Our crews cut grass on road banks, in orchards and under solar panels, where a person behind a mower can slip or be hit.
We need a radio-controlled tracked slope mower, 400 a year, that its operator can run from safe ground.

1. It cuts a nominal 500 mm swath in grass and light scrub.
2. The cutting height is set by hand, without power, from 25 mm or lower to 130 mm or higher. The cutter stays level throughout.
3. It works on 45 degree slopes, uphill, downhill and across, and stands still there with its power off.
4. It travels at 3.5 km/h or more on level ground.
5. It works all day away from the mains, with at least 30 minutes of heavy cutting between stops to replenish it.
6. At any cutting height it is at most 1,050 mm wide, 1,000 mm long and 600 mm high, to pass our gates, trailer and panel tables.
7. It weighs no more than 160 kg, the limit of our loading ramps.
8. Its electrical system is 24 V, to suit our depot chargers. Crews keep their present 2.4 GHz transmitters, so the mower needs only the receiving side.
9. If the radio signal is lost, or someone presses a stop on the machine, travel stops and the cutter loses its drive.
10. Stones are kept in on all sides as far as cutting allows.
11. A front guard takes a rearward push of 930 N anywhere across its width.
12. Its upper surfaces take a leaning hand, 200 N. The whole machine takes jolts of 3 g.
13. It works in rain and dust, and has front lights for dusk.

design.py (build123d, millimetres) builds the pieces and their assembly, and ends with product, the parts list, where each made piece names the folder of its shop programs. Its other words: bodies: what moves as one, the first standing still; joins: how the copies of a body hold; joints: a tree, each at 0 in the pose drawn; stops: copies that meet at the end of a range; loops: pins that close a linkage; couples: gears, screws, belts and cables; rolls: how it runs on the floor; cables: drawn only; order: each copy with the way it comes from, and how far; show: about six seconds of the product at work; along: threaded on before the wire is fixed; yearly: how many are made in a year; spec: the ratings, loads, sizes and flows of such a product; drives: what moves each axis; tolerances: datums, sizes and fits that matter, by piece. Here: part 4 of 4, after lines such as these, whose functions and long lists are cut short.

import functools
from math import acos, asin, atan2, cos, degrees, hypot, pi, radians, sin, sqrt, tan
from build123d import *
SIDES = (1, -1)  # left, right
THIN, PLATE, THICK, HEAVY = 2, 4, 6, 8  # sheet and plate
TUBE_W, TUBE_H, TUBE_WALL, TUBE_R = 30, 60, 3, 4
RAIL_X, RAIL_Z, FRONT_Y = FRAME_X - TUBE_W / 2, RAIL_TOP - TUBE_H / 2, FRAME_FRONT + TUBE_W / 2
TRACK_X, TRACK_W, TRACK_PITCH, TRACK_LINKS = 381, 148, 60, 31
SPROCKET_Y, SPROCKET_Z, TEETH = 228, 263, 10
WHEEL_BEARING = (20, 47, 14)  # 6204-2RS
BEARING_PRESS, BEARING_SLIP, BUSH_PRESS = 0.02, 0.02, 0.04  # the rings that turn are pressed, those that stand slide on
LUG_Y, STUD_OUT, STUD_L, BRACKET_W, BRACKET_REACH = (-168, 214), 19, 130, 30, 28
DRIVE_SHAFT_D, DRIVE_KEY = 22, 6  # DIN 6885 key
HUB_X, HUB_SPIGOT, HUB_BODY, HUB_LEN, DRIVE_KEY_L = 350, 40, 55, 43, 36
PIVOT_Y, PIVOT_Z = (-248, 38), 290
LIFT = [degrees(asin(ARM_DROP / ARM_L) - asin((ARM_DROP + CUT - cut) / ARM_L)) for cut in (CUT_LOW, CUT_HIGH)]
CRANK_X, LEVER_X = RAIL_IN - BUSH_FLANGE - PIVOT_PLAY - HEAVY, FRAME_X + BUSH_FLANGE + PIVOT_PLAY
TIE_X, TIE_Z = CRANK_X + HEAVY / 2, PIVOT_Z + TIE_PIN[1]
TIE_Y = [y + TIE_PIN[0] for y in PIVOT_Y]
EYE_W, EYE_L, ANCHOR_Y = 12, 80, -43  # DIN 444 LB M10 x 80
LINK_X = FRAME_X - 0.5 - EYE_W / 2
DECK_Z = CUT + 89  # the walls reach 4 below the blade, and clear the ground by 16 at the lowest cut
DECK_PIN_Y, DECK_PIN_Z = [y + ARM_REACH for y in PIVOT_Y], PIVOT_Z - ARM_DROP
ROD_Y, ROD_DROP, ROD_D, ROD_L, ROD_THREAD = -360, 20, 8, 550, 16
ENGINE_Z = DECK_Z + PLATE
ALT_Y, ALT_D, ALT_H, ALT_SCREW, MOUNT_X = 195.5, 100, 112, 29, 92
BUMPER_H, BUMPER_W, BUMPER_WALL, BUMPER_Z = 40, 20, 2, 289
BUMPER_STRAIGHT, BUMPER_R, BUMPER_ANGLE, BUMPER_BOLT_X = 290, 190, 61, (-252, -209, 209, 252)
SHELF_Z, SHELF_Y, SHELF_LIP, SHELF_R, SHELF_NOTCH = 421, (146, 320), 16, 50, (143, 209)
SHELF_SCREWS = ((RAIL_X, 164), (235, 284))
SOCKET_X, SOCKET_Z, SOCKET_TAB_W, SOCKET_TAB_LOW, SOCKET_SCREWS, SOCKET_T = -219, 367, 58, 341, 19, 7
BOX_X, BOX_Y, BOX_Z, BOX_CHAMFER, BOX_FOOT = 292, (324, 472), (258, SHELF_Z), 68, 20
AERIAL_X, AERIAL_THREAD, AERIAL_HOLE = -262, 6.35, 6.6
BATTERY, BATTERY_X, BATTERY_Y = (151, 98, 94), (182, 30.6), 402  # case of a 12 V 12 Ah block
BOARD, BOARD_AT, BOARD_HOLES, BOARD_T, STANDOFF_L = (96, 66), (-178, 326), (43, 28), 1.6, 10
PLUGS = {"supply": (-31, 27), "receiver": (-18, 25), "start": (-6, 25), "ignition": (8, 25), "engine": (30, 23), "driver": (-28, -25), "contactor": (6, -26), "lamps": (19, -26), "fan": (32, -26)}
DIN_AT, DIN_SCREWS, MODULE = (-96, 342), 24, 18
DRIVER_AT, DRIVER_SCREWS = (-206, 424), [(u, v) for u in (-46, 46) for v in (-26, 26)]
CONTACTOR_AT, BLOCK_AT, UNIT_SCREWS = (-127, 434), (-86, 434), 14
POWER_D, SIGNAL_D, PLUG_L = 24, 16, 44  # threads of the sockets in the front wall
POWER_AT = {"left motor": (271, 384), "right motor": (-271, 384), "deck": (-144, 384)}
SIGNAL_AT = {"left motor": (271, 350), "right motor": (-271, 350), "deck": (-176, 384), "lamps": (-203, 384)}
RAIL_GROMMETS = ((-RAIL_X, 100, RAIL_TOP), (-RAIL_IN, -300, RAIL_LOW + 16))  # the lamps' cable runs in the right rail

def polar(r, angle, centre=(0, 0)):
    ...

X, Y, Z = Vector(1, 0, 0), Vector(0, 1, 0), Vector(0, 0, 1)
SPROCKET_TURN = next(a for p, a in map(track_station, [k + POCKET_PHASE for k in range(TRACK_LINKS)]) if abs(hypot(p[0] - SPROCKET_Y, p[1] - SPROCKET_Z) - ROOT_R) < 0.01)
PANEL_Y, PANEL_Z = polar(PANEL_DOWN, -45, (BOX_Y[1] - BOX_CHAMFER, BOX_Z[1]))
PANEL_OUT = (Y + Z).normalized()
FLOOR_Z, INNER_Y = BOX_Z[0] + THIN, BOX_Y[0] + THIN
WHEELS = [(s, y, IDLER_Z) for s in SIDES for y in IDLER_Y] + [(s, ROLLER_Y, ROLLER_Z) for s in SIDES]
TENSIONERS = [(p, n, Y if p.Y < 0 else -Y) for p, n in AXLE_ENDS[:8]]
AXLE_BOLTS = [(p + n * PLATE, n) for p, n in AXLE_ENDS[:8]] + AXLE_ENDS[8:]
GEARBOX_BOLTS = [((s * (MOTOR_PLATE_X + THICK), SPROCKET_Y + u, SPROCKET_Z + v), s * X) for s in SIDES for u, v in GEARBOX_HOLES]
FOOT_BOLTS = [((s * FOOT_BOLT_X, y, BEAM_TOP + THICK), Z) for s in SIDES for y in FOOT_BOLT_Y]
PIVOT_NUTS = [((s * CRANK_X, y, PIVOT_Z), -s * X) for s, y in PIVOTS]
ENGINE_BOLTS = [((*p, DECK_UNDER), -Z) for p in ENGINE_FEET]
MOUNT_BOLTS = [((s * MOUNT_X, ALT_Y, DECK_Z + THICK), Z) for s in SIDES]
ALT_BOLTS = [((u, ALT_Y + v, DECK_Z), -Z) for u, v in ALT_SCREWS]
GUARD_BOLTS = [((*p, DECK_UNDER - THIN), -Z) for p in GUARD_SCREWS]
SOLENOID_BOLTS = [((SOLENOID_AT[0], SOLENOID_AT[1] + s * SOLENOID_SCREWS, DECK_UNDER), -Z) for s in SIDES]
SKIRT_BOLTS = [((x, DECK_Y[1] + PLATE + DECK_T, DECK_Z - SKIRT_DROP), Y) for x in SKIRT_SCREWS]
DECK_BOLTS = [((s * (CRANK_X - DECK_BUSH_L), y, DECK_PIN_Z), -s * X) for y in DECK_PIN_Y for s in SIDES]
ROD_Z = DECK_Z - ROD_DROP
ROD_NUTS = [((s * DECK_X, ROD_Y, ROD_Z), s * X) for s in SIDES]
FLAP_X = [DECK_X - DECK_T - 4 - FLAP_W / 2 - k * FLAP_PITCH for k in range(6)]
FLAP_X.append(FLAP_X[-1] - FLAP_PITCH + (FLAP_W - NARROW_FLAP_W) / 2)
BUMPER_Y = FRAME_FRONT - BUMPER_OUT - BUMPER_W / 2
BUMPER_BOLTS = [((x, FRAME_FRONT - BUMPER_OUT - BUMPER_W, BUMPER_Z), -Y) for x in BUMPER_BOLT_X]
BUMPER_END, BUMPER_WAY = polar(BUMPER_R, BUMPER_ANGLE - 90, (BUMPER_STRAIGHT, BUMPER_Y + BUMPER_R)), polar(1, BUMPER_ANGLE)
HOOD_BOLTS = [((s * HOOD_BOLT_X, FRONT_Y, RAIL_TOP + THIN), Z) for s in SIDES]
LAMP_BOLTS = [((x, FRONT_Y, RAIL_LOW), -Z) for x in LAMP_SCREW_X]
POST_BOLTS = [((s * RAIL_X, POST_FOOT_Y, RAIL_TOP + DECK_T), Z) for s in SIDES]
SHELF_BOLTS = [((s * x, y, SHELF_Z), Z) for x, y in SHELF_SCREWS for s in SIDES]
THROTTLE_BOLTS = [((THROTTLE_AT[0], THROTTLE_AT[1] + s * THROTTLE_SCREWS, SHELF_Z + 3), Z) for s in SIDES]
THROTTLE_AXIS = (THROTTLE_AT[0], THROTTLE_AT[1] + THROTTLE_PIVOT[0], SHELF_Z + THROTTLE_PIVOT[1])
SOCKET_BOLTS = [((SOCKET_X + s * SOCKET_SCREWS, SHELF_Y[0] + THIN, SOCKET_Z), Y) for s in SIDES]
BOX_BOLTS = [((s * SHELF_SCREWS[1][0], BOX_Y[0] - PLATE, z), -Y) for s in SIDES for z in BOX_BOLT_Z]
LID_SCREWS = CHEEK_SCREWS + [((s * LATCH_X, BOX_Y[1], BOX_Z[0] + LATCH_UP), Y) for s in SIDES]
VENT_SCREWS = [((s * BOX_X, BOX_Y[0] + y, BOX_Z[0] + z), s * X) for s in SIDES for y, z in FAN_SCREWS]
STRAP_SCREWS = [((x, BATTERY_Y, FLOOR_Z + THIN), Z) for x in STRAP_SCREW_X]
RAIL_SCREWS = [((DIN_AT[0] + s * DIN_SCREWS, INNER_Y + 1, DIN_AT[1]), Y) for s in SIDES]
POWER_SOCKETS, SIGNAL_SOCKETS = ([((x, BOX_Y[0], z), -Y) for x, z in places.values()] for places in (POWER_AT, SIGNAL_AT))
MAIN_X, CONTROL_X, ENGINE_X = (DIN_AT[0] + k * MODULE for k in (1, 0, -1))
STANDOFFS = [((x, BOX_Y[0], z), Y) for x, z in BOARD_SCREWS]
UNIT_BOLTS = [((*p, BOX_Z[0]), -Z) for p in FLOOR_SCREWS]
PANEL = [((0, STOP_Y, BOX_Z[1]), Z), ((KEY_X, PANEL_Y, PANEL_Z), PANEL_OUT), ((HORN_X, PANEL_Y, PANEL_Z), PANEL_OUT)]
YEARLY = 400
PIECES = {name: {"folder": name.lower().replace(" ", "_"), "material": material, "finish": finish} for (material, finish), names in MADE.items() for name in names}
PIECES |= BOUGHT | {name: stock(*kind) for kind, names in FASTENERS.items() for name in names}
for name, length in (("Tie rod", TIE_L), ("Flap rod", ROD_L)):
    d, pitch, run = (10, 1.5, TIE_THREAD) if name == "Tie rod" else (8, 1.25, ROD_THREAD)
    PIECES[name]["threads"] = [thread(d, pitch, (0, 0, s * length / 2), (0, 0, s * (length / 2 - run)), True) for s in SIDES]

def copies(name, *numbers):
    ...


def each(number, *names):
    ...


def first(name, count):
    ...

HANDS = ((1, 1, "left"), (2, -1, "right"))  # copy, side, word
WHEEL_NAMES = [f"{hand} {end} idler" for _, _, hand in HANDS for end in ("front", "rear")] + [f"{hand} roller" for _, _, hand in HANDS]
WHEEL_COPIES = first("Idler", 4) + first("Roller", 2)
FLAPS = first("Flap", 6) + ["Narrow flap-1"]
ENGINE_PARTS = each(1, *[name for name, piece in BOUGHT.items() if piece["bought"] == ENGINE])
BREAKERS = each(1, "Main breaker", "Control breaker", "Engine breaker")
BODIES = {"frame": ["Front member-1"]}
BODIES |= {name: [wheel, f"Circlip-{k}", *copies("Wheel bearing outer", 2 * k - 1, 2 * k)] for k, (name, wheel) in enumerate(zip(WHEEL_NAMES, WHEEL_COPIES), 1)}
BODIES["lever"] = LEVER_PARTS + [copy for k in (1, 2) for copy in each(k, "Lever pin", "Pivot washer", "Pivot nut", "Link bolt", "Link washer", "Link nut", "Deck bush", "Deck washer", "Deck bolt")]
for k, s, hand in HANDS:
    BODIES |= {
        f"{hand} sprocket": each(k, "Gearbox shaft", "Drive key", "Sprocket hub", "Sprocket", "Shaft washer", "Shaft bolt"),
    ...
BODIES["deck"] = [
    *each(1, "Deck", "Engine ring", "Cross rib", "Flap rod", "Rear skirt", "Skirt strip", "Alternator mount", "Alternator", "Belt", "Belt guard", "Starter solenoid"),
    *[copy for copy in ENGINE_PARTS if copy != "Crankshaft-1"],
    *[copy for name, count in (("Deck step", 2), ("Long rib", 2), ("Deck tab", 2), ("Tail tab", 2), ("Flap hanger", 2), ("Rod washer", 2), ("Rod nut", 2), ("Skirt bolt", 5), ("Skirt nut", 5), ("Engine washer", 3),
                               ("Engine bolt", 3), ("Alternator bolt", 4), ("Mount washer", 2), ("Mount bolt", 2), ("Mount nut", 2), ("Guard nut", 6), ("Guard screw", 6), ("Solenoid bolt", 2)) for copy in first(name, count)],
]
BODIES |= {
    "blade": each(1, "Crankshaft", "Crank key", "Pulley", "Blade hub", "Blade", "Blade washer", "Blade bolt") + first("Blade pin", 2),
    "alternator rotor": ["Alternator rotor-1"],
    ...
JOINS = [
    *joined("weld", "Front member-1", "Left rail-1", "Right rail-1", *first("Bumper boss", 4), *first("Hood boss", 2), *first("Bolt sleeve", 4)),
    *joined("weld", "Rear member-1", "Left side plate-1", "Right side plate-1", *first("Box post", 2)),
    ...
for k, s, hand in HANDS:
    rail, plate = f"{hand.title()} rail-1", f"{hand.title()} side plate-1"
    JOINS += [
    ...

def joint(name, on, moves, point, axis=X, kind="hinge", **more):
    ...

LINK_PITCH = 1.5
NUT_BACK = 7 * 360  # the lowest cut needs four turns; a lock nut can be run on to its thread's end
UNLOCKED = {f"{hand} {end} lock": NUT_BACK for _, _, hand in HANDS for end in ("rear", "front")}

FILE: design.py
JOINTS = [
    joint("lift", "frame", "lever", (0, PIVOT_Y[0], PIVOT_Z), range=LIFT, after=UNLOCKED, holds_by=each(1, "Front eye", "Turnbuckle barrel")),
    joint("deck", "lever", "deck", (0, DECK_PIN_Y[0], DECK_PIN_Z)),
    joint("blade", "deck", "blade", (0, 0, ENGINE_Z), -Z),
    joint("alternator", "deck", "alternator rotor", (0, ALT_Y, DECK_Z), -Z),
    joint("throttle", "frame", "throttle", THROTTLE_AXIS, -X, range=[-31, 20], holds_by=each(1, "Throttle lever", "Throttle housing")),
    joint("emergency stop", "frame", "stop button", PANEL[0][0], -Z, "slide", range=[0, 4], holds_by=each(1, "Emergency stop button", "Stop button body")),
    *[joint(name, "frame", name, (s * TRACK_X, y, z)) for name, (s, y, z) in zip(WHEEL_NAMES, WHEELS)],
    *[joint(f"flap {k}", "deck", f"flap {k}", (x, ROD_Y, ROD_Z), slack=True) for k, x in enumerate(FLAP_X, 1)],
]
LOOPS, COUPLES = [], [{"follows": "alternator", "drive": "blade", "between": each(1, "Alternator rotor", "Pulley"), "belt": "Belt-1"}]
DRIVES = [{"joint": "blade", "by": each(1, "Engine", "Crankshaft"), "rated": 12, "peak": 14, "speed": 16800}]  # governed at 2,800 rpm
for k, s, hand in HANDS:
    anchor, bolt = (s * LINK_X, ANCHOR_Y, TIE_Z), (s * LINK_X, TIE_Y[0], TIE_Z)
    JOINTS += [
        joint(f"{hand} track", "frame", f"{hand} sprocket", (s * TRACK_X, SPROCKET_Y, SPROCKET_Z)),
        joint(f"{hand} crank", "deck", f"{hand} crank", (s * CRANK_X, DECK_PIN_Y[1], DECK_PIN_Z)),
        joint(f"{hand} tie", "lever", f"{hand} tie", (s * TIE_X, TIE_Y[0], TIE_Z)),
        joint(f"{hand} anchor", "frame", f"{hand} rear eye", anchor),
        joint(f"{hand} turnbuckle", f"{hand} rear eye", f"{hand} barrel", anchor, -Y, "screw", pitch=LINK_PITCH),
        joint(f"{hand} link", f"{hand} rear eye", f"{hand} front eye", anchor, -Y, "slide"),
        joint(f"{hand} rear lock", f"{hand} rear eye", f"{hand} rear nut", anchor, Y, "screw", pitch=LINK_PITCH, range=[0, NUT_BACK]),
        joint(f"{hand} front lock", f"{hand} front eye", f"{hand} front nut", bolt, Y, "screw", pitch=-LINK_PITCH, range=[0, NUT_BACK]),
    ]
    LOOPS += [
        {"between": [f"{hand} crank", "frame"], "at": [s * RAIL_X, PIVOT_Y[1], PIVOT_Z], "axis": list(X)},
        {"between": [f"{hand} tie", f"{hand} crank"], "at": [s * TIE_X, TIE_Y[1], TIE_Z], "axis": list(X)},
        {"between": [f"{hand} front eye", "lever"], "at": list(bolt), "axis": list(X)},
    ]
    COUPLES += [{"follows": name, "drive": f"{hand} track", "between": [wheel, f"Sprocket-{k}"], "belt": f"Track-{k}"} for name, wheel in zip(WHEEL_NAMES, WHEEL_COPIES) if name.startswith(hand)]
    COUPLES.append({"follows": f"{hand} turnbuckle", "drive": f"{hand} link", "ratio": 360 / (2 * LINK_PITCH), "between": each(k, "Turnbuckle barrel", "Front eye"), "left": True, "starts": 2})
    DRIVES.append({"joint": f"{hand} track", "by": each(k, "Gearbox", "Gearbox shaft"), "rated": 65, "peak": 90, "speed": 600, "brake": True})


# ---------------------------------------------------------------- order of assembly


def put(names, way=None, travel=0, **more):
    return {"put": [names] if isinstance(names, str) else names, **({"from": list(way), "travel": travel} if way else {}), **more}


def group(name, steps, way=None, travel=0, **more):
    return [{"group": name, "steps": steps}, put("@" + name, way, travel, **more)]


def fit(name, places, travel, pick=None):
    """Steps for fasteners, one for each way in; a negative travel brings them from behind."""
    ways = {}
    for k, (_, way) in enumerate(places, 1):
        if not pick or k in pick:
            ways.setdefault(tuple(way * (travel / abs(travel))), []).append(f"{name}-{k}")
    return [put(names, way, abs(travel)) for way, names in ways.items()]


def bolted(stem, places, travel, *kinds):
    """Washers, then bolts or screws, then nuts from behind."""
    return [step for kind in kinds for step in fit(f"{stem} {kind}", places, {"washer": 10, "nut": -25}.get(kind, travel))]


def side_steps(k, s, hand):
    return [
        put(f"{hand.title()} side plate-1"),
        put(f"Inner flange-{k}", -Z, 70),
        put(copies("Tension lug", 4 * k - 3, 4 * k - 1), s * X, 20),
        put(copies("Tension lug", 4 * k - 2, 4 * k), -Z, 60),
        put(copies("Gusset", 2 * k - 1, 2 * k) + each(k, "Motor web", "Rear web"), Z, 200),
        put(f"Motor plate-{k}", Z, 180),
        put(f"{hand.title()} rail-1", Z, 40),
        put(f"Lift stop-{k}", -s * X, 40),
        put(copies("Pivot sleeve", k, k + 2), s * X, 40),
        put(each(k, "Inner anchor lug", "Outer anchor lug"), Z, 30),
    ]


def wheel_steps(k):
    out = WHEELS[k - 1][0] * X
    bearings = [each(n, "Wheel bearing inner", "Wheel bearing outer") for n in (2 * k - 1, 2 * k)]
    return group(WHEEL_NAMES[k - 1] + " set", [
        put(WHEEL_COPIES[k - 1]), put(bearings[0], out, 55), put(f"Axle-{k}", out, 75), put(bearings[1], out, 40), put(f"Circlip-{k}", out, 25),
        put(f"Wheel spacer-{2 * k - 1}", -out, 25), put(f"Wheel spacer-{2 * k}", out, 25),
    ], -Z, 130)


def tensioner_steps(k):
    way = TENSIONERS[k - 1][2]
    steps = [put(f"Tension bracket-{k}"), put(f"Tension stud-{k}", way, 15), put(f"Tension nut-{2 * k - 1}", way, STUD_L), put(f"Tension washer-{2 * k - 1}", way, STUD_L)]
    return [*group(f"tensioner {k}", steps, -way, 90), put(f"Tension washer-{2 * k}", way, 80), put(f"Tension nut-{2 * k}", way, 80)]


def drive_steps(k, s, hand):
    out, bolts, feet = s * X, range(4 * k - 3, 4 * k + 1), (2 * k - 1, 2 * k)
    return [
        *group(f"{hand} gearmotor", [put(each(k, "Gearbox", "Drive motor", "Motor brake", "Motor cap", "Gearbox shaft")), put(f"Drive key-{k}", (0, *polar(1, SPROCKET_TURN)), 15)], -out, 140),
        *fit("Gearbox bolt", GEARBOX_BOLTS, 30, bolts),
        *group(f"{hand} drive wheel", [put(f"Sprocket hub-{k}"), put(f"Sprocket-{k}", -out, 45)], out, 90),
        put(f"Shaft washer-{k}", out, 40), put(f"Shaft bolt-{k}", out, 60),
        *group(f"{hand} stand", [put(f"Stand foot-{k}"), put(f"Sprocket stand-{k}", Z, 10), put(f"Stub-{k}", -out, 15)], out, 50),
        *fit("Foot washer", FOOT_BOLTS, 10, feet), *fit("Foot bolt", FOOT_BOLTS, 28, feet), *fit("Foot nut", FOOT_BOLTS, -70, feet),
    ]


def link_steps(k, s, hand):
    ends, lifted = (2 * k - 1, 2 * k), {"path": [[0, 0, 26], [0, 45, 0], [0, 0, 90]]}
    tie = [put(f"Tie rod-{k}")] + [put(f"{name}-{n}", way, 45) for name in ("Tie nut", "Clevis") for n, way in zip(ends, (-Y, Y))]
    rear = group(f"{hand} rear end", [put(f"Rear eye-{k}"), put(f"Barrel nut-{k}", -Y, 55)], Y, 50)
    front = group(f"{hand} front end", [put(f"Front eye-{k}"), put(f"Left-hand barrel nut-{k}", Y, 55)], -Y, 50)
    return [
        *group(f"{hand} turnbuckle set", [put(f"Turnbuckle barrel-{k}"), *rear, *front], **lifted),
        put(f"Anchor bolt-{k}", -s * X, 55),
        put(f"Anchor nut-{k}", s * X, 30),
        *group(f"{hand} tie rod", tie, **lifted),
        put(f"Clevis pin-{k}", s * X, 30),
        put(f"Clevis clip-{k}", -Y, 20),
        put(f"Link washer-{k}", -Y, 30),
        put(f"Link bolt-{k}", -s * X, 75),
        put(f"Link nut-{k}", s * X, 30),
    ]


BOX_STEPS = [
    put("Box tray-1"), *[put(f"Box end-{k}", s * X, 10) for k, s, _ in HANDS],
    *fit("Box nut", BOX_BOLTS, -10), *fit("Lid nut", LID_SCREWS, -10), *fit("Strap nut", STRAP_SCREWS, -10), *fit("Rail nut", RAIL_SCREWS, -10), *fit("Standoff", STANDOFFS, -15),
    *bolted("Power", POWER_SOCKETS, 20, "socket", "nut"), *bolted("Signal", SIGNAL_SOCKETS, 20, "socket", "nut"),
    put("Control board-1", Y, 20), *fit("Board screw", STANDOFFS, 15),
    put("Breaker rail-1", Y, 20), *fit("Rail screw", RAIL_SCREWS, 15),
    put("Radio receiver-1", Z, 170), put(each(1, "Motor driver", "Contactor", "Terminal block"), Z, 170), *fit("Unit screw", UNIT_BOLTS, 15),
    put(first("Battery", 2), Z, 170), put(first("Battery pad", 2), Z, 70), put("Battery strap-1", Z, 170), *fit("Strap screw", STRAP_SCREWS, 170),
    *[put(breaker, Y, 15) for breaker in BREAKERS], put(each(1, "Fan", "Vent filter"), Z, 140), *fit("Vent screw", VENT_SCREWS, 15),
]
LID_STEPS = [
    put("Box lid-1"), *[put(f"Lid cheek-{k}", s * X, 10) for k, s, _ in HANDS],
    put("Stop collar-1", Z, 10), put(each(1, "Stop button body", "Emergency stop button"), Z, 25),
    put(each(1, "Key switch", "Start button", "Battery meter"), PANEL_OUT, 25), *fit("Contact block", PANEL, -20), put("Aerial-1", PANEL_OUT, 15), put("Aerial nut-1", -PANEL_OUT, 15),
]
DECK_STEPS = [
    put("Deck-1"), put(["Engine ring-1", *first("Deck tab", 2)], Z, 10), put("Cross rib-1", -Z, 100), put(first("Long rib", 2) + first("Flap hanger", 2), -Z, 100),
    *[put(each(k, "Deck step", "Tail tab"), s * X, 30) for k, s, _ in HANDS], *fit("Guard nut", GUARD_BOLTS, -10),
    *group("alternator set", [put("Alternator mount-1"), put(each(1, "Alternator", "Alternator rotor"), Z, 50), *bolted("Alternator", ALT_BOLTS, 20, "bolt")], Z, 50),
    *bolted("Mount", MOUNT_BOLTS, 30, "washer", "bolt", "nut"),
    put(ENGINE_PARTS, Z, 200), *bolted("Engine", ENGINE_BOLTS, 30, "washer", "bolt"),
    put("Starter solenoid-1", Z, 20), *bolted("Solenoid", SOLENOID_BOLTS, 15, "bolt"),
    put("Crank key-1", X, 20), put("Pulley-1", -Z, 90), put("Belt-1", in_place="wound"), put("Belt guard-1", -Z, 100), *bolted("Guard", GUARD_BOLTS, 15, "screw"),
    *group("blade holder", [put("Blade hub-1"), put(first("Blade pin", 2), Z, 45)], -Z, 60),
    put("Blade-1", -Z, 30), put("Blade washer-1", -Z, 20), put("Blade bolt-1", -Z, 50),
    *[put(flap, -Z, 90) for flap in FLAPS], put("Flap rod-1", X, ROD_L), *fit("Rod washer", ROD_NUTS, 20), *fit("Rod nut", ROD_NUTS, 20),
    put("Rear skirt-1", Y, 10), put("Skirt strip-1", Y, 10), *bolted("Skirt", SKIRT_BOLTS, 25, "bolt", "nut"),
]
SHELF_STEPS = [
    put("Shelf-1"), put(first("Shelf rim", 2), Y, 10), put(each(1, "Throttle housing", "Throttle lever", "Throttle grip"), Z, 50), *bolted("Throttle", THROTTLE_BOLTS, 20, "screw", "nut"),
    put("Charging socket-1", -Y, 30), *bolted("Socket", SOCKET_BOLTS, 12, "screw"),
]
ORDER = [
    *side_steps(*HANDS[0]), put("Rear member-1", -X, 20), put("Front member-1", -Y, 40),
    *group("right side", side_steps(*HANDS[1]), -X, 40),
    put(first("Bumper boss", 4), -Y, 40), put(first("Hood boss", 2), Z, 30), put(first("Bolt sleeve", 6), -Z, TUBE_H), put(first("Box post", 2), Z, 20),
    put(copies("Pivot bush", 2, 6, 3, 7), -X, 15), put(copies("Pivot bush", 1, 5, 4, 8), X, 15), put(first("Rail plug", 2), Y, 15),
    put("Rail grommet-1", Z, 10), put("Rail grommet-2", X, 10),
    *group("box", BOX_STEPS, Y, 40), *bolted("Box", BOX_BOLTS, 20, "bolt"),
    *[step for k in range(1, 7) for step in wheel_steps(k)],
    *[step for k in range(1, 9) for step in tensioner_steps(k)],
    *fit("Axle washer", AXLE_BOLTS[:8], 10), *fit("Roller washer", AXLE_BOLTS[8:], 10), *fit("Axle bolt", AXLE_BOLTS, 28),
    *drive_steps(*HANDS[0]), *drive_steps(*HANDS[1]),
    *group("lever set", [put("Cross tube-1"), *[put(f"{name}-{k}", s * X, 70) for name in ("Bell crank", "Lift lever") for k, s, _ in HANDS]], Z, 180),
    *[step for k, s, _ in HANDS for step in (put(f"Rear crank-{k}", -s * X, 80), put(each(k, "Lever pin", "Crank pin"), s * X, 80))],
    *fit("Pivot washer", PIVOT_NUTS, 25), *fit("Pivot nut", PIVOT_NUTS, 25),
    *group("deck set", DECK_STEPS, -Z, 460),
    *bolted("Deck", DECK_BOLTS, 25, "bush", "washer", "bolt"),
    *link_steps(*HANDS[0]), *link_steps(*HANDS[1]),
    put(first("Track", 2), in_place="wound"),
    *fit("Signal plug", SIGNAL_SOCKETS, 12), *fit("Power plug", POWER_SOCKETS, 12),
    *group("lid", LID_STEPS, Z, 170), *bolted("Lid", LID_SCREWS, 15, "screw"),
    put(first("Shelf post", 2), Z, 20), *bolted("Post", POST_BOLTS, 85, "screw", "nut"),
    *group("shelf", SHELF_STEPS, Z, 120), *bolted("Shelf", SHELF_BOLTS, 20, "screw"),
    *[put(f"Shelf nut-{k}", path=[[0, 0, -20], [s * 40, 0, 0], [0, 0, 100]]) for k, s, _ in HANDS],
    *[put(f"Shelf nut-{k + 2}", path=[[0, 0, -14], [0, -90, 0], [s * 100, 0, 0], [0, 0, 80]]) for k, s, _ in HANDS],
    *[put(each(k, "Lamp", "Lamp lens"), Z, 20) for k in (1, 2)], *bolted("Lamp", LAMP_BOLTS, 75, "bolt"),
    *group("hood", [put("Lamp hood-1"), put(first("Louvre", 2), -Y, 10)], Z, 70), *bolted("Hood", HOOD_BOLTS, 25, "washer", "bolt"),
    *group("bumper", [put("Bumper-1"), put(first("Bumper bracket", 2), Y, 20), put(first("Crush sleeve", 4), Y, 75), *[put(f"Bumper plug-{k}", (s * BUMPER_WAY[0], BUMPER_WAY[1], 0), 10) for k, s, _ in HANDS]], -Y, 120),
    *bolted("Bumper", BUMPER_BOLTS, 95, "washer", "spring washer", "bolt"),
]




def lead(d, colour, *points):
    """A cable through points (x, y, z) on the frame; a fourth entry names another body."""
    line = [Vector(*p[:3]) for p in points]
    steps = [(b - a).normalized() for a, b in zip(line, line[1:])]
    ways = [(a + b).normalized() for a, b in zip(steps[:1] + steps, steps + steps[-1:])]
    return {"d": d, "finish": f"{colour} rubber", "through": [[(*p, "frame")[3], list(p[:3]), list(way)] for p, way in zip(points, ways)]}


def on_deck(*points):
    return [(*p, "deck") for p in points]


def from_plug(place, run, dx=0):
    """Points out of a plug in front of the box."""
    return [(place[0] + dx, BOX_Y[0] - PLUG_L - y, place[1]) for y in (0, run)]


def from_socket(place, run, dx=0, dz=0):
    """Points out of a socket's back, inside the box."""
    return [(place[0] + dx, BOX_Y[0] + 15 + y, place[1] + dz) for y in (0, run)]


def from_board(plug):
    """Points out of a plug on the control board."""
    return [(BOARD_AT[0] - PLUGS[plug][0], BOX_Y[0] + STANDOFF_L + BOARD_T + y, BOARD_AT[1] + PLUGS[plug][1]) for y in (0, 18)]


def onto(x, y, z, run=14):
    """Points down onto a terminal."""
    return [(x, y, z + run), (x, y, z)]


def motor_leads(s, hand):
    """Phases, 3 x 6 mm2, and Hall sensors with brake, 7 x 0.5 mm2, from their plugs to the motor."""
    x, power, signal = s * POWER_AT["left motor"][0], POWER_AT[f"{hand} motor"], SIGNAL_AT[f"{hand} motor"]
    return [lead(12, "black", *from_plug(power, 4), (x, 258, 379), (x, 245, 366), (x, 240, 352), (x, 240, 346)), lead(6, "black", *from_plug(signal, 2), (x, 269, 347), (x, 263, 341), (x, 260, 336))]


POLE_Z, BLOCK_TOP, LUG_TOP, DRIVER_TOP = FLOOR_Z + BATTERY[2] + 6, FLOOR_Z + 32, FLOOR_Z + 24, FLOOR_Z + 40
MINUS, MIDDLE, LINKED, PLUS = [(x + s * 58, BATTERY_Y + 30, POLE_Z) for x in BATTERY_X for s in SIDES]
LIVE_X, EARTH_X, STUD_X = BLOCK_AT[0] - 8, BLOCK_AT[0] + 8, CONTACTOR_AT[0] + 6
LUG_X = [DRIVER_AT[0] + s * 46 for s in SIDES]
SOLENOID_TOP, ALT_TOP, ALT_STUD_Y = DECK_Z + 70, DECK_Z + THICK + ALT_H + 12, ALT_Y + 18
BREAKER_TOP, BREAKER_LOW = DIN_AT[1] + 40, DIN_AT[1] - 40

# Supply rails
#   24 V, 80 A: two 12 V 12 Ah batteries in series -> main breaker -> contactor -> terminal block -> motor driver; 10 mm2, insulated for 105 degrees C.
#   24 to 28 V, 63 A: the same pair -> engine breaker -> deck plug -> the solenoid's live stud; back by the engine's strap and the earth lead; 10 mm2.
#     The starter draws 40 A from that stud, and the alternator feeds 53 A into it. No load is tapped between the batteries.
#     The alternator so stays on the batteries when the main breaker opens, and off the electronics when the engine breaker does.
#   24 V, 6 A: main breaker -> control breaker -> key switch -> emergency stop -> control board.
#     Either breaker, key or stop so drops the contactor, the ignition relay and the fuel valve.
#   The charging socket feeds the batteries through the control breaker, by the lamps' plug.
#   5 V, 0.5 A: made on the control board, for its controller and the receiver.
# Loads and inputs
#   Each drive motor (40 A, 60 A for 10 s): one channel of the motor driver, by a power plug; its brake and Hall sensors by a signal plug. The brakes close when the contactor drops.
#     Downhill the driver charges the batteries, and slows the mower to keep them under 29.5 V.
#   Motor driver: serial line from the board. Receiver: PPM line to the board, coaxial lead to the aerial. Start button: input of the board.
#   Coils of contactor and solenoid, fuel valve and lamps: low-side switches of the board. Fan: on the board's 24 V. Meter: behind the key switch.
#   The engine is stopped in three ways: the board's relay earths the magneto at rest, the stop's make contact earths it directly, and the fuel valve shuts unless it is fed.
#   The flywheel brake's solenoid is fed with the fuel valve, inside the engine's own wiring, so the brake closes when the valve shuts.
CABLES = [
    # Traction
    lead(6, "black", (MIDDLE[0] - 6, MIDDLE[1], POLE_Z - 2), (LINKED[0] + 6, LINKED[1], POLE_Z - 2)),
    lead(6, "red", PLUS, (-30, 432, 371), (-42, 431, 376), (-54, 426, 366), (-59, 410, 338), (-59, 386, 300), (-61, 370, 279), (-73, 357, 283), (MAIN_X, 354, BREAKER_LOW)),
    lead(6, "red", (MAIN_X, 350, BREAKER_TOP), (-77, 356, 397), (-74, 380, 403), (-74, 412, 386), (-100, 422, 354), *onto(STUD_X, 421, FLOOR_Z + 62, 10)),
    lead(6, "red", (STUD_X + 6, 447, 318), (-105, 446, 314), (-97, 443, 304), (LIVE_X, 441, BLOCK_TOP)),
    lead(6, "black", MINUS, (228, 428, 373), (196, 424, 378), (0, 422, 388), (-50, 428, 372), (-72, 428, 340), *onto(EARTH_X, 427, BLOCK_TOP, 22)),
    lead(6, "red", *onto(LIVE_X, 455, BLOCK_TOP, 22)[::-1], (-108, 456, 337), (-144, 450, 337), *onto(LUG_X[0], 445, LUG_TOP, 28)),
    lead(6, "black", *onto(EARTH_X, 441, BLOCK_TOP, 24)[::-1], (-98, 437, 344), (-141, 434, 342), *onto(LUG_X[0], 431, LUG_TOP, 30)),
    *[cable for _, s, hand in HANDS for cable in motor_leads(s, hand)],
    lead(12, "black", *from_socket(POWER_AT["left motor"], 16), (258, 388, 382), (222, 404, 378), (190, 405, 377), (0, 406, 377), (-48, 408, 375), (-90, 408, 362), (-126, 408, 346), (-152, 404, 324), *onto(LUG_X[0], 403, LUG_TOP, 14)),
    lead(12, "black", *from_socket(POWER_AT["right motor"], 8), (-262, 376, 378), (-253, 398, 350), *onto(LUG_X[1], 403, LUG_TOP, 30)),
    lead(6, "grey", *from_socket(SIGNAL_AT["left motor"], 3), (271, 353, 344), (271, 357, 330), (270, 355, 305), (261, 346, 286), (238, 342, 280), (0, 342, 280), (-50, 352, 268), (-110, 380, 270), (-140, 388, 296), (-164, 390, 324), (-182, 404, 326), *onto(-188, 414, DRIVER_TOP, 8)),
    lead(6, "grey", *from_socket(SIGNAL_AT["right motor"], 3), (-266, 351, 349), (-252, 362, 338), (-238, 384, 326), *onto(-228, 404, DRIVER_TOP, 14)),
    # Starter and alternator; the leads to the deck each have a loop for its stroke
    lead(6, "red", (MAIN_X, 340, BREAKER_LOW), (-83, 341, 289), (CONTROL_X, 342, 284), (-109, 341, 289), (ENGINE_X, 340, BREAKER_LOW)),
    lead(6, "red", (ENGINE_X, 358, BREAKER_TOP), (-117, 361, 395), (-130, 364, 398), (-139, 356, 390), *from_socket(POWER_AT["deck"], 4, 3, 2)[::-1]),
    lead(6, "black", *from_socket(POWER_AT["deck"], 8, -3, -2), (-144, 370, 368), (-136, 392, 340), (-112, 406, 324), (-86, 412, 314), (EARTH_X, 413, BLOCK_TOP)),
    lead(6, "red", *from_plug(POWER_AT["deck"], 6, -3.2), (-149, 252, 366), (-156, 252, 310), *on_deck((-164, 222, 222), (-170, 186, 214), (-171, 152, 240), (-170, 129, 234), (-170, 120, SOLENOID_TOP))),
    lead(6, "black", *from_plug(POWER_AT["deck"], 6, 3.2), (-139, 252, 366), (-134, 252, 310), *on_deck((-124, 222, 216), (-104, 178, 196), (-70, 132, 206), (-52, 108, 210))),
    lead(6, "red", *on_deck((-22, ALT_STUD_Y, ALT_TOP), (-28, 211, ALT_TOP + 14), (-52, 203, 298), (-100, 180, 274), (-146, 138, 254), (-166, 122, 238), (-168, 119, SOLENOID_TOP))),
    lead(6, "black", *on_deck((20, 108, 250), (21, 128, 268), (23, 160, 280), (24, 190, 280), (22, ALT_STUD_Y - 4, ALT_TOP - 3))),
    lead(6, "white", *on_deck((-150, 120, SOLENOID_TOP), (-136, 122, 219), (-117, 124, 207), (-104, 124, 183), (-70, 118, 164), (0, 120, 160), (90, 116, 161), (142, 138, 172), (152, 180, 235), (142, 184, 276), (118, 168, 287))),
    # Solenoid coil, ignition and fuel valve
    lead(4, "black", *from_board("engine"), (-204, 366, 360), (-190, 364, 378), (-179, 354, 383), *from_socket(SIGNAL_AT["deck"], 4, -2)[::-1]),
    lead(3, "black", *from_board("ignition"), (-183, 362, 360), (-175, 360, 374), *from_socket(SIGNAL_AT["deck"], 8, 2, -2)[::-1]),
    lead(3, "black", *from_socket(SIGNAL_AT["deck"], 6, 2, 2), (-169, 365, 391), (-147, 369, 408), (-110, 343, 414), (-68, 338, 413), (-47, 343, 403), (-33, 354, 396), (-25, 361, 399), (-18, 366, 408)),
    lead(6, "black", *from_plug(SIGNAL_AT["deck"], 6), (-178, 252, 366), (-184, 252, 300), *on_deck((-190, 222, 190), (-198, 185, 162), (-200, 152, 168), (-173, 134, 180))),
    lead(4, "black", *on_deck((-173, 134, 184), (-186, 126, 190), (-184, 98, 200), (-140, 72, 216), (-112, 50, 226), (-95, 44, 230))),
    lead(3, "black", *on_deck((108, -64, 214), (108, -52, 214), (104, -42, 218), (95, -38, 220))),
    # Receiver, lamps and charging socket
    lead(3, "black", (-160, 370, FLOOR_Z + 14), (-158, 371, 290), (-156, 372, 330), (-158, 364, 347), *from_board("receiver")[::-1]),
    lead(3, "black", (-200, 372, 267), (-222, 372, 274), (-245, 365, 301), (-240, 347, 344), (-233, 337, 386), (-249, 339, 411), (-277, 353, 412), (-286, 374, 392), (-274, 399, 375), (-266, 414, 380),
         (AERIAL_X, *polar(-10, 45, (PANEL_Y, PANEL_Z)))),
    lead(4, "black", *from_board("lamps"), (-208, 372, 314), (-218, 372, 358), (-211, 360, 381), *from_socket(SIGNAL_AT["lamps"], 6, -2)[::-1]),
    lead(4, "black", *from_plug(SIGNAL_AT["lamps"], 6, -2.6), (-216, 246, 383), (-246, 195, 374), (-258, 146, 362), (-273, 110, 342),
         *onto(*RAIL_GROMMETS[0], 8), (-277, 96, 285), (-277, 70, 266), (-277, 40, 266), (-278, -240, 266), (-280, -270, 266), (-278, -292, 268), (-266, -300, 268), (-254, -300, 268), (-228, -298, 285), (-214, -296, 335),
         (-212, -306, 352), (-212, -321, 356)),
    lead(8, "black", (-184, -321, 356), (-174, -303, 349), (-146, -296, 326), (-100, -303, 311), (100, -303, 311), (146, -296, 326), (174, -303, 349), (184, -321, 356)),
    lead(5, "red", *from_plug(SIGNAL_AT["lamps"], 6, 2.2), (-206, 236, 375), (-217, 190, 368), (SOCKET_X, 168, SOCKET_Z)),
    lead(3, "red", *from_socket(SIGNAL_AT["lamps"], 6, 2, 2), (-194, 372, 378), (-168, 380, 344), (-132, 378, 300), (-112, 370, 286), (-99, 364, 290), (CONTROL_X, 362, BREAKER_LOW)),
    lead(3, "black", *from_socket(SIGNAL_AT["lamps"], 6, 2, -2), (-196, 368, 372), (-172, 386, 346), (-128, 396, 326), (-92, 404, 312), (EARTH_X, 411, BLOCK_TOP)),
    # Control; the leads to the lid pass along its front edge, so that it can be laid over onto the shelf
    lead(3, "red", (MAIN_X - 3, 338, BREAKER_TOP), (-82, 338, 389), (-87, 338, 393), (-92, 338, 389), (CONTROL_X + 3, 338, BREAKER_TOP)),
    lead(3, "red", (CONTROL_X, 352, BREAKER_LOW), (-102, 354, 291), (-120, 358, 292), (-128, 362, 330), (-127, 352, 380), (-132, 343, 404), (-160, 342, 408), (-205, 342, 407), (-226, 354, 396), (-228, 372, 362), (-223, 388, 357), (-222, 400, 366)),
    lead(3, "red", (-212, 400, 366), (-204, 389, 358), (-180, 380, 372), (-120, 382, 408), (-40, 374, 410), (-18, 372, 396)),
    lead(3, "red", (-18, 360, 396), (-46, 346, 406), (-104, 346, 408), (-128, 372, 384), (-142, 368, 360), *from_board("supply")[::-1]),
    lead(3, "black", *from_board("supply"), (-136, 380, 350), (-128, 398, 322), (-104, 424, 322), (-86, 448, 322), *onto(EARTH_X, 455, BLOCK_TOP, 16)),
    lead(3, "grey", *from_board("contactor"), (-180, 376, 312), (-164, 410, 334), (-144, 423, 331), (CONTACTOR_AT[0] - 12, 427.5, FLOOR_Z + 58)),
    lead(4, "grey", *from_board("driver"), (-162, 374, 304), (-188, 386, 318), (-202, 402, 316), (-206, 408, DRIVER_TOP)),
    lead(3, "grey", *from_board("start"), (-166, 368, 364), (-156, 358, 396), (-170, 350, 404), (-184, 358, 396), (-180, 374, 364), (-175, 388, 357), (-175, 400, 366)),
    lead(3, "grey", *from_board("fan"), (-224, 364, 296), (-250, 362, 293), (-265, 364, 293)),
    lead(3, "red", (-208, 406, 360), (-200, 398, 350), (-150, 394, 354), (-116, 406, 371), (-110, 417, 383)),
    lead(3, "black", (-100, 417, 383), (-102, 408, 381), (-105, 394, 381), (-108, 370, 390), (-100, 349, 401), (-75, 336, 407), (-51, 347, 401), (-54, 380, 383), (-52, 408, 345), (-65, 441, 332), *onto(EARTH_X, 455, BLOCK_TOP, 16)),
    # Throttle
    lead(5, "black", (178, 176, 389), (178, 158, 384), (180, 140, 355), (186, 166, 290), *on_deck((184, 160, 212), (168, 105, 210), (150, 60, 246), (146, 36, 252))),
]

SHOW = [
    {"move": UNLOCKED, "seconds": 0.3},
    {"move": {"lift": LIFT[1]}, "seconds": 0.9},
    {"move": {"lift": -10}, "seconds": 1.1},
    {"move": {"lift": 0}, "seconds": 0.4},
    {"move": dict.fromkeys(UNLOCKED, 0), "seconds": 0.3},
    {"light": True, "move": {"throttle": -25, "blade": 720}, "seconds": 0.6},
    {"move": {"left track": 400, "right track": 400, "blade": 3600}, "seconds": 1.6, "steady": True},
    {"move": {"left track": 0, "right track": 0, "blade": 6480}, "seconds": 1.6, "steady": True},
]

# Bearing seats, and the hub's H7 bore
SEAT = {"size": [-0.01, 0.01], "ra": 1.6}
TOLERANCES = {
    **{name: {"features": [SEAT | {"at": [(WHEEL_BEARING[1] - BEARING_PRESS) / 2, 0, 0]}]} for name in ("Idler", "Roller")},
    "Sprocket hub": {"features": [{"size": [0, 0.021], "ra": 1.6, "at": [-DRIVE_SHAFT_D / 2, 0, HUB_LEN / 2]}]},
}
# The drives' peak, the brief's push on the front guard, a hand leaning, and jolts of 3 g
LOADS = [
    {"joint": "left track", "newton_metres": 90},
    {"on": "Bumper-1", "newtons": 930, "way": list(Y), "at": [*polar(BUMPER_R, -60, (BUMPER_STRAIGHT, BUMPER_Y + BUMPER_R)), BUMPER_Z]},
    {"on": "Shelf-1", "newtons": 200, "way": list(-Z), "at": [SHELF_SCREWS[1][0], SHELF_NOTCH[1], SHELF_Z]},
    {"on": "Idler-1", "newtons": 1000, "way": list(Z)},
    {"on": "Engine-1", "newtons": 470, "way": list(-Z)},
    {"on": "Battery-1", "newtons": 115, "way": list(-Z)},
]

product = {
    "name": "Radio-controlled tracked slope mower",
    "yearly": YEARLY,
    "pieces": PIECES,
    "bodies": BODIES,
    "joins": JOINS,
    "joints": JOINTS,
    "stops": [{"joint": "lift", "at": LIFT[0], "between": each(1, "Rear crank", "Lift stop")}, {"joint": "lift", "at": LIFT[1], "between": each(1, "Deck", "Lift stop")}],
    "loops": LOOPS,
    "couples": COUPLES,
    "drives": DRIVES,
    "rolls": {"along": list(-Y), "wheels": [["left rear idler", "Idler-2"], ["right rear idler", "Idler-4"]], "driven_by": "left rear idler"},
    "cables": CABLES,
    "order": ORDER,
    "show": SHOW,
    "tolerances": TOLERANCES,
    "spec": {"size": [930, 910, 520], "grams": 142000, "volts": 24, "loads": LOADS},
}
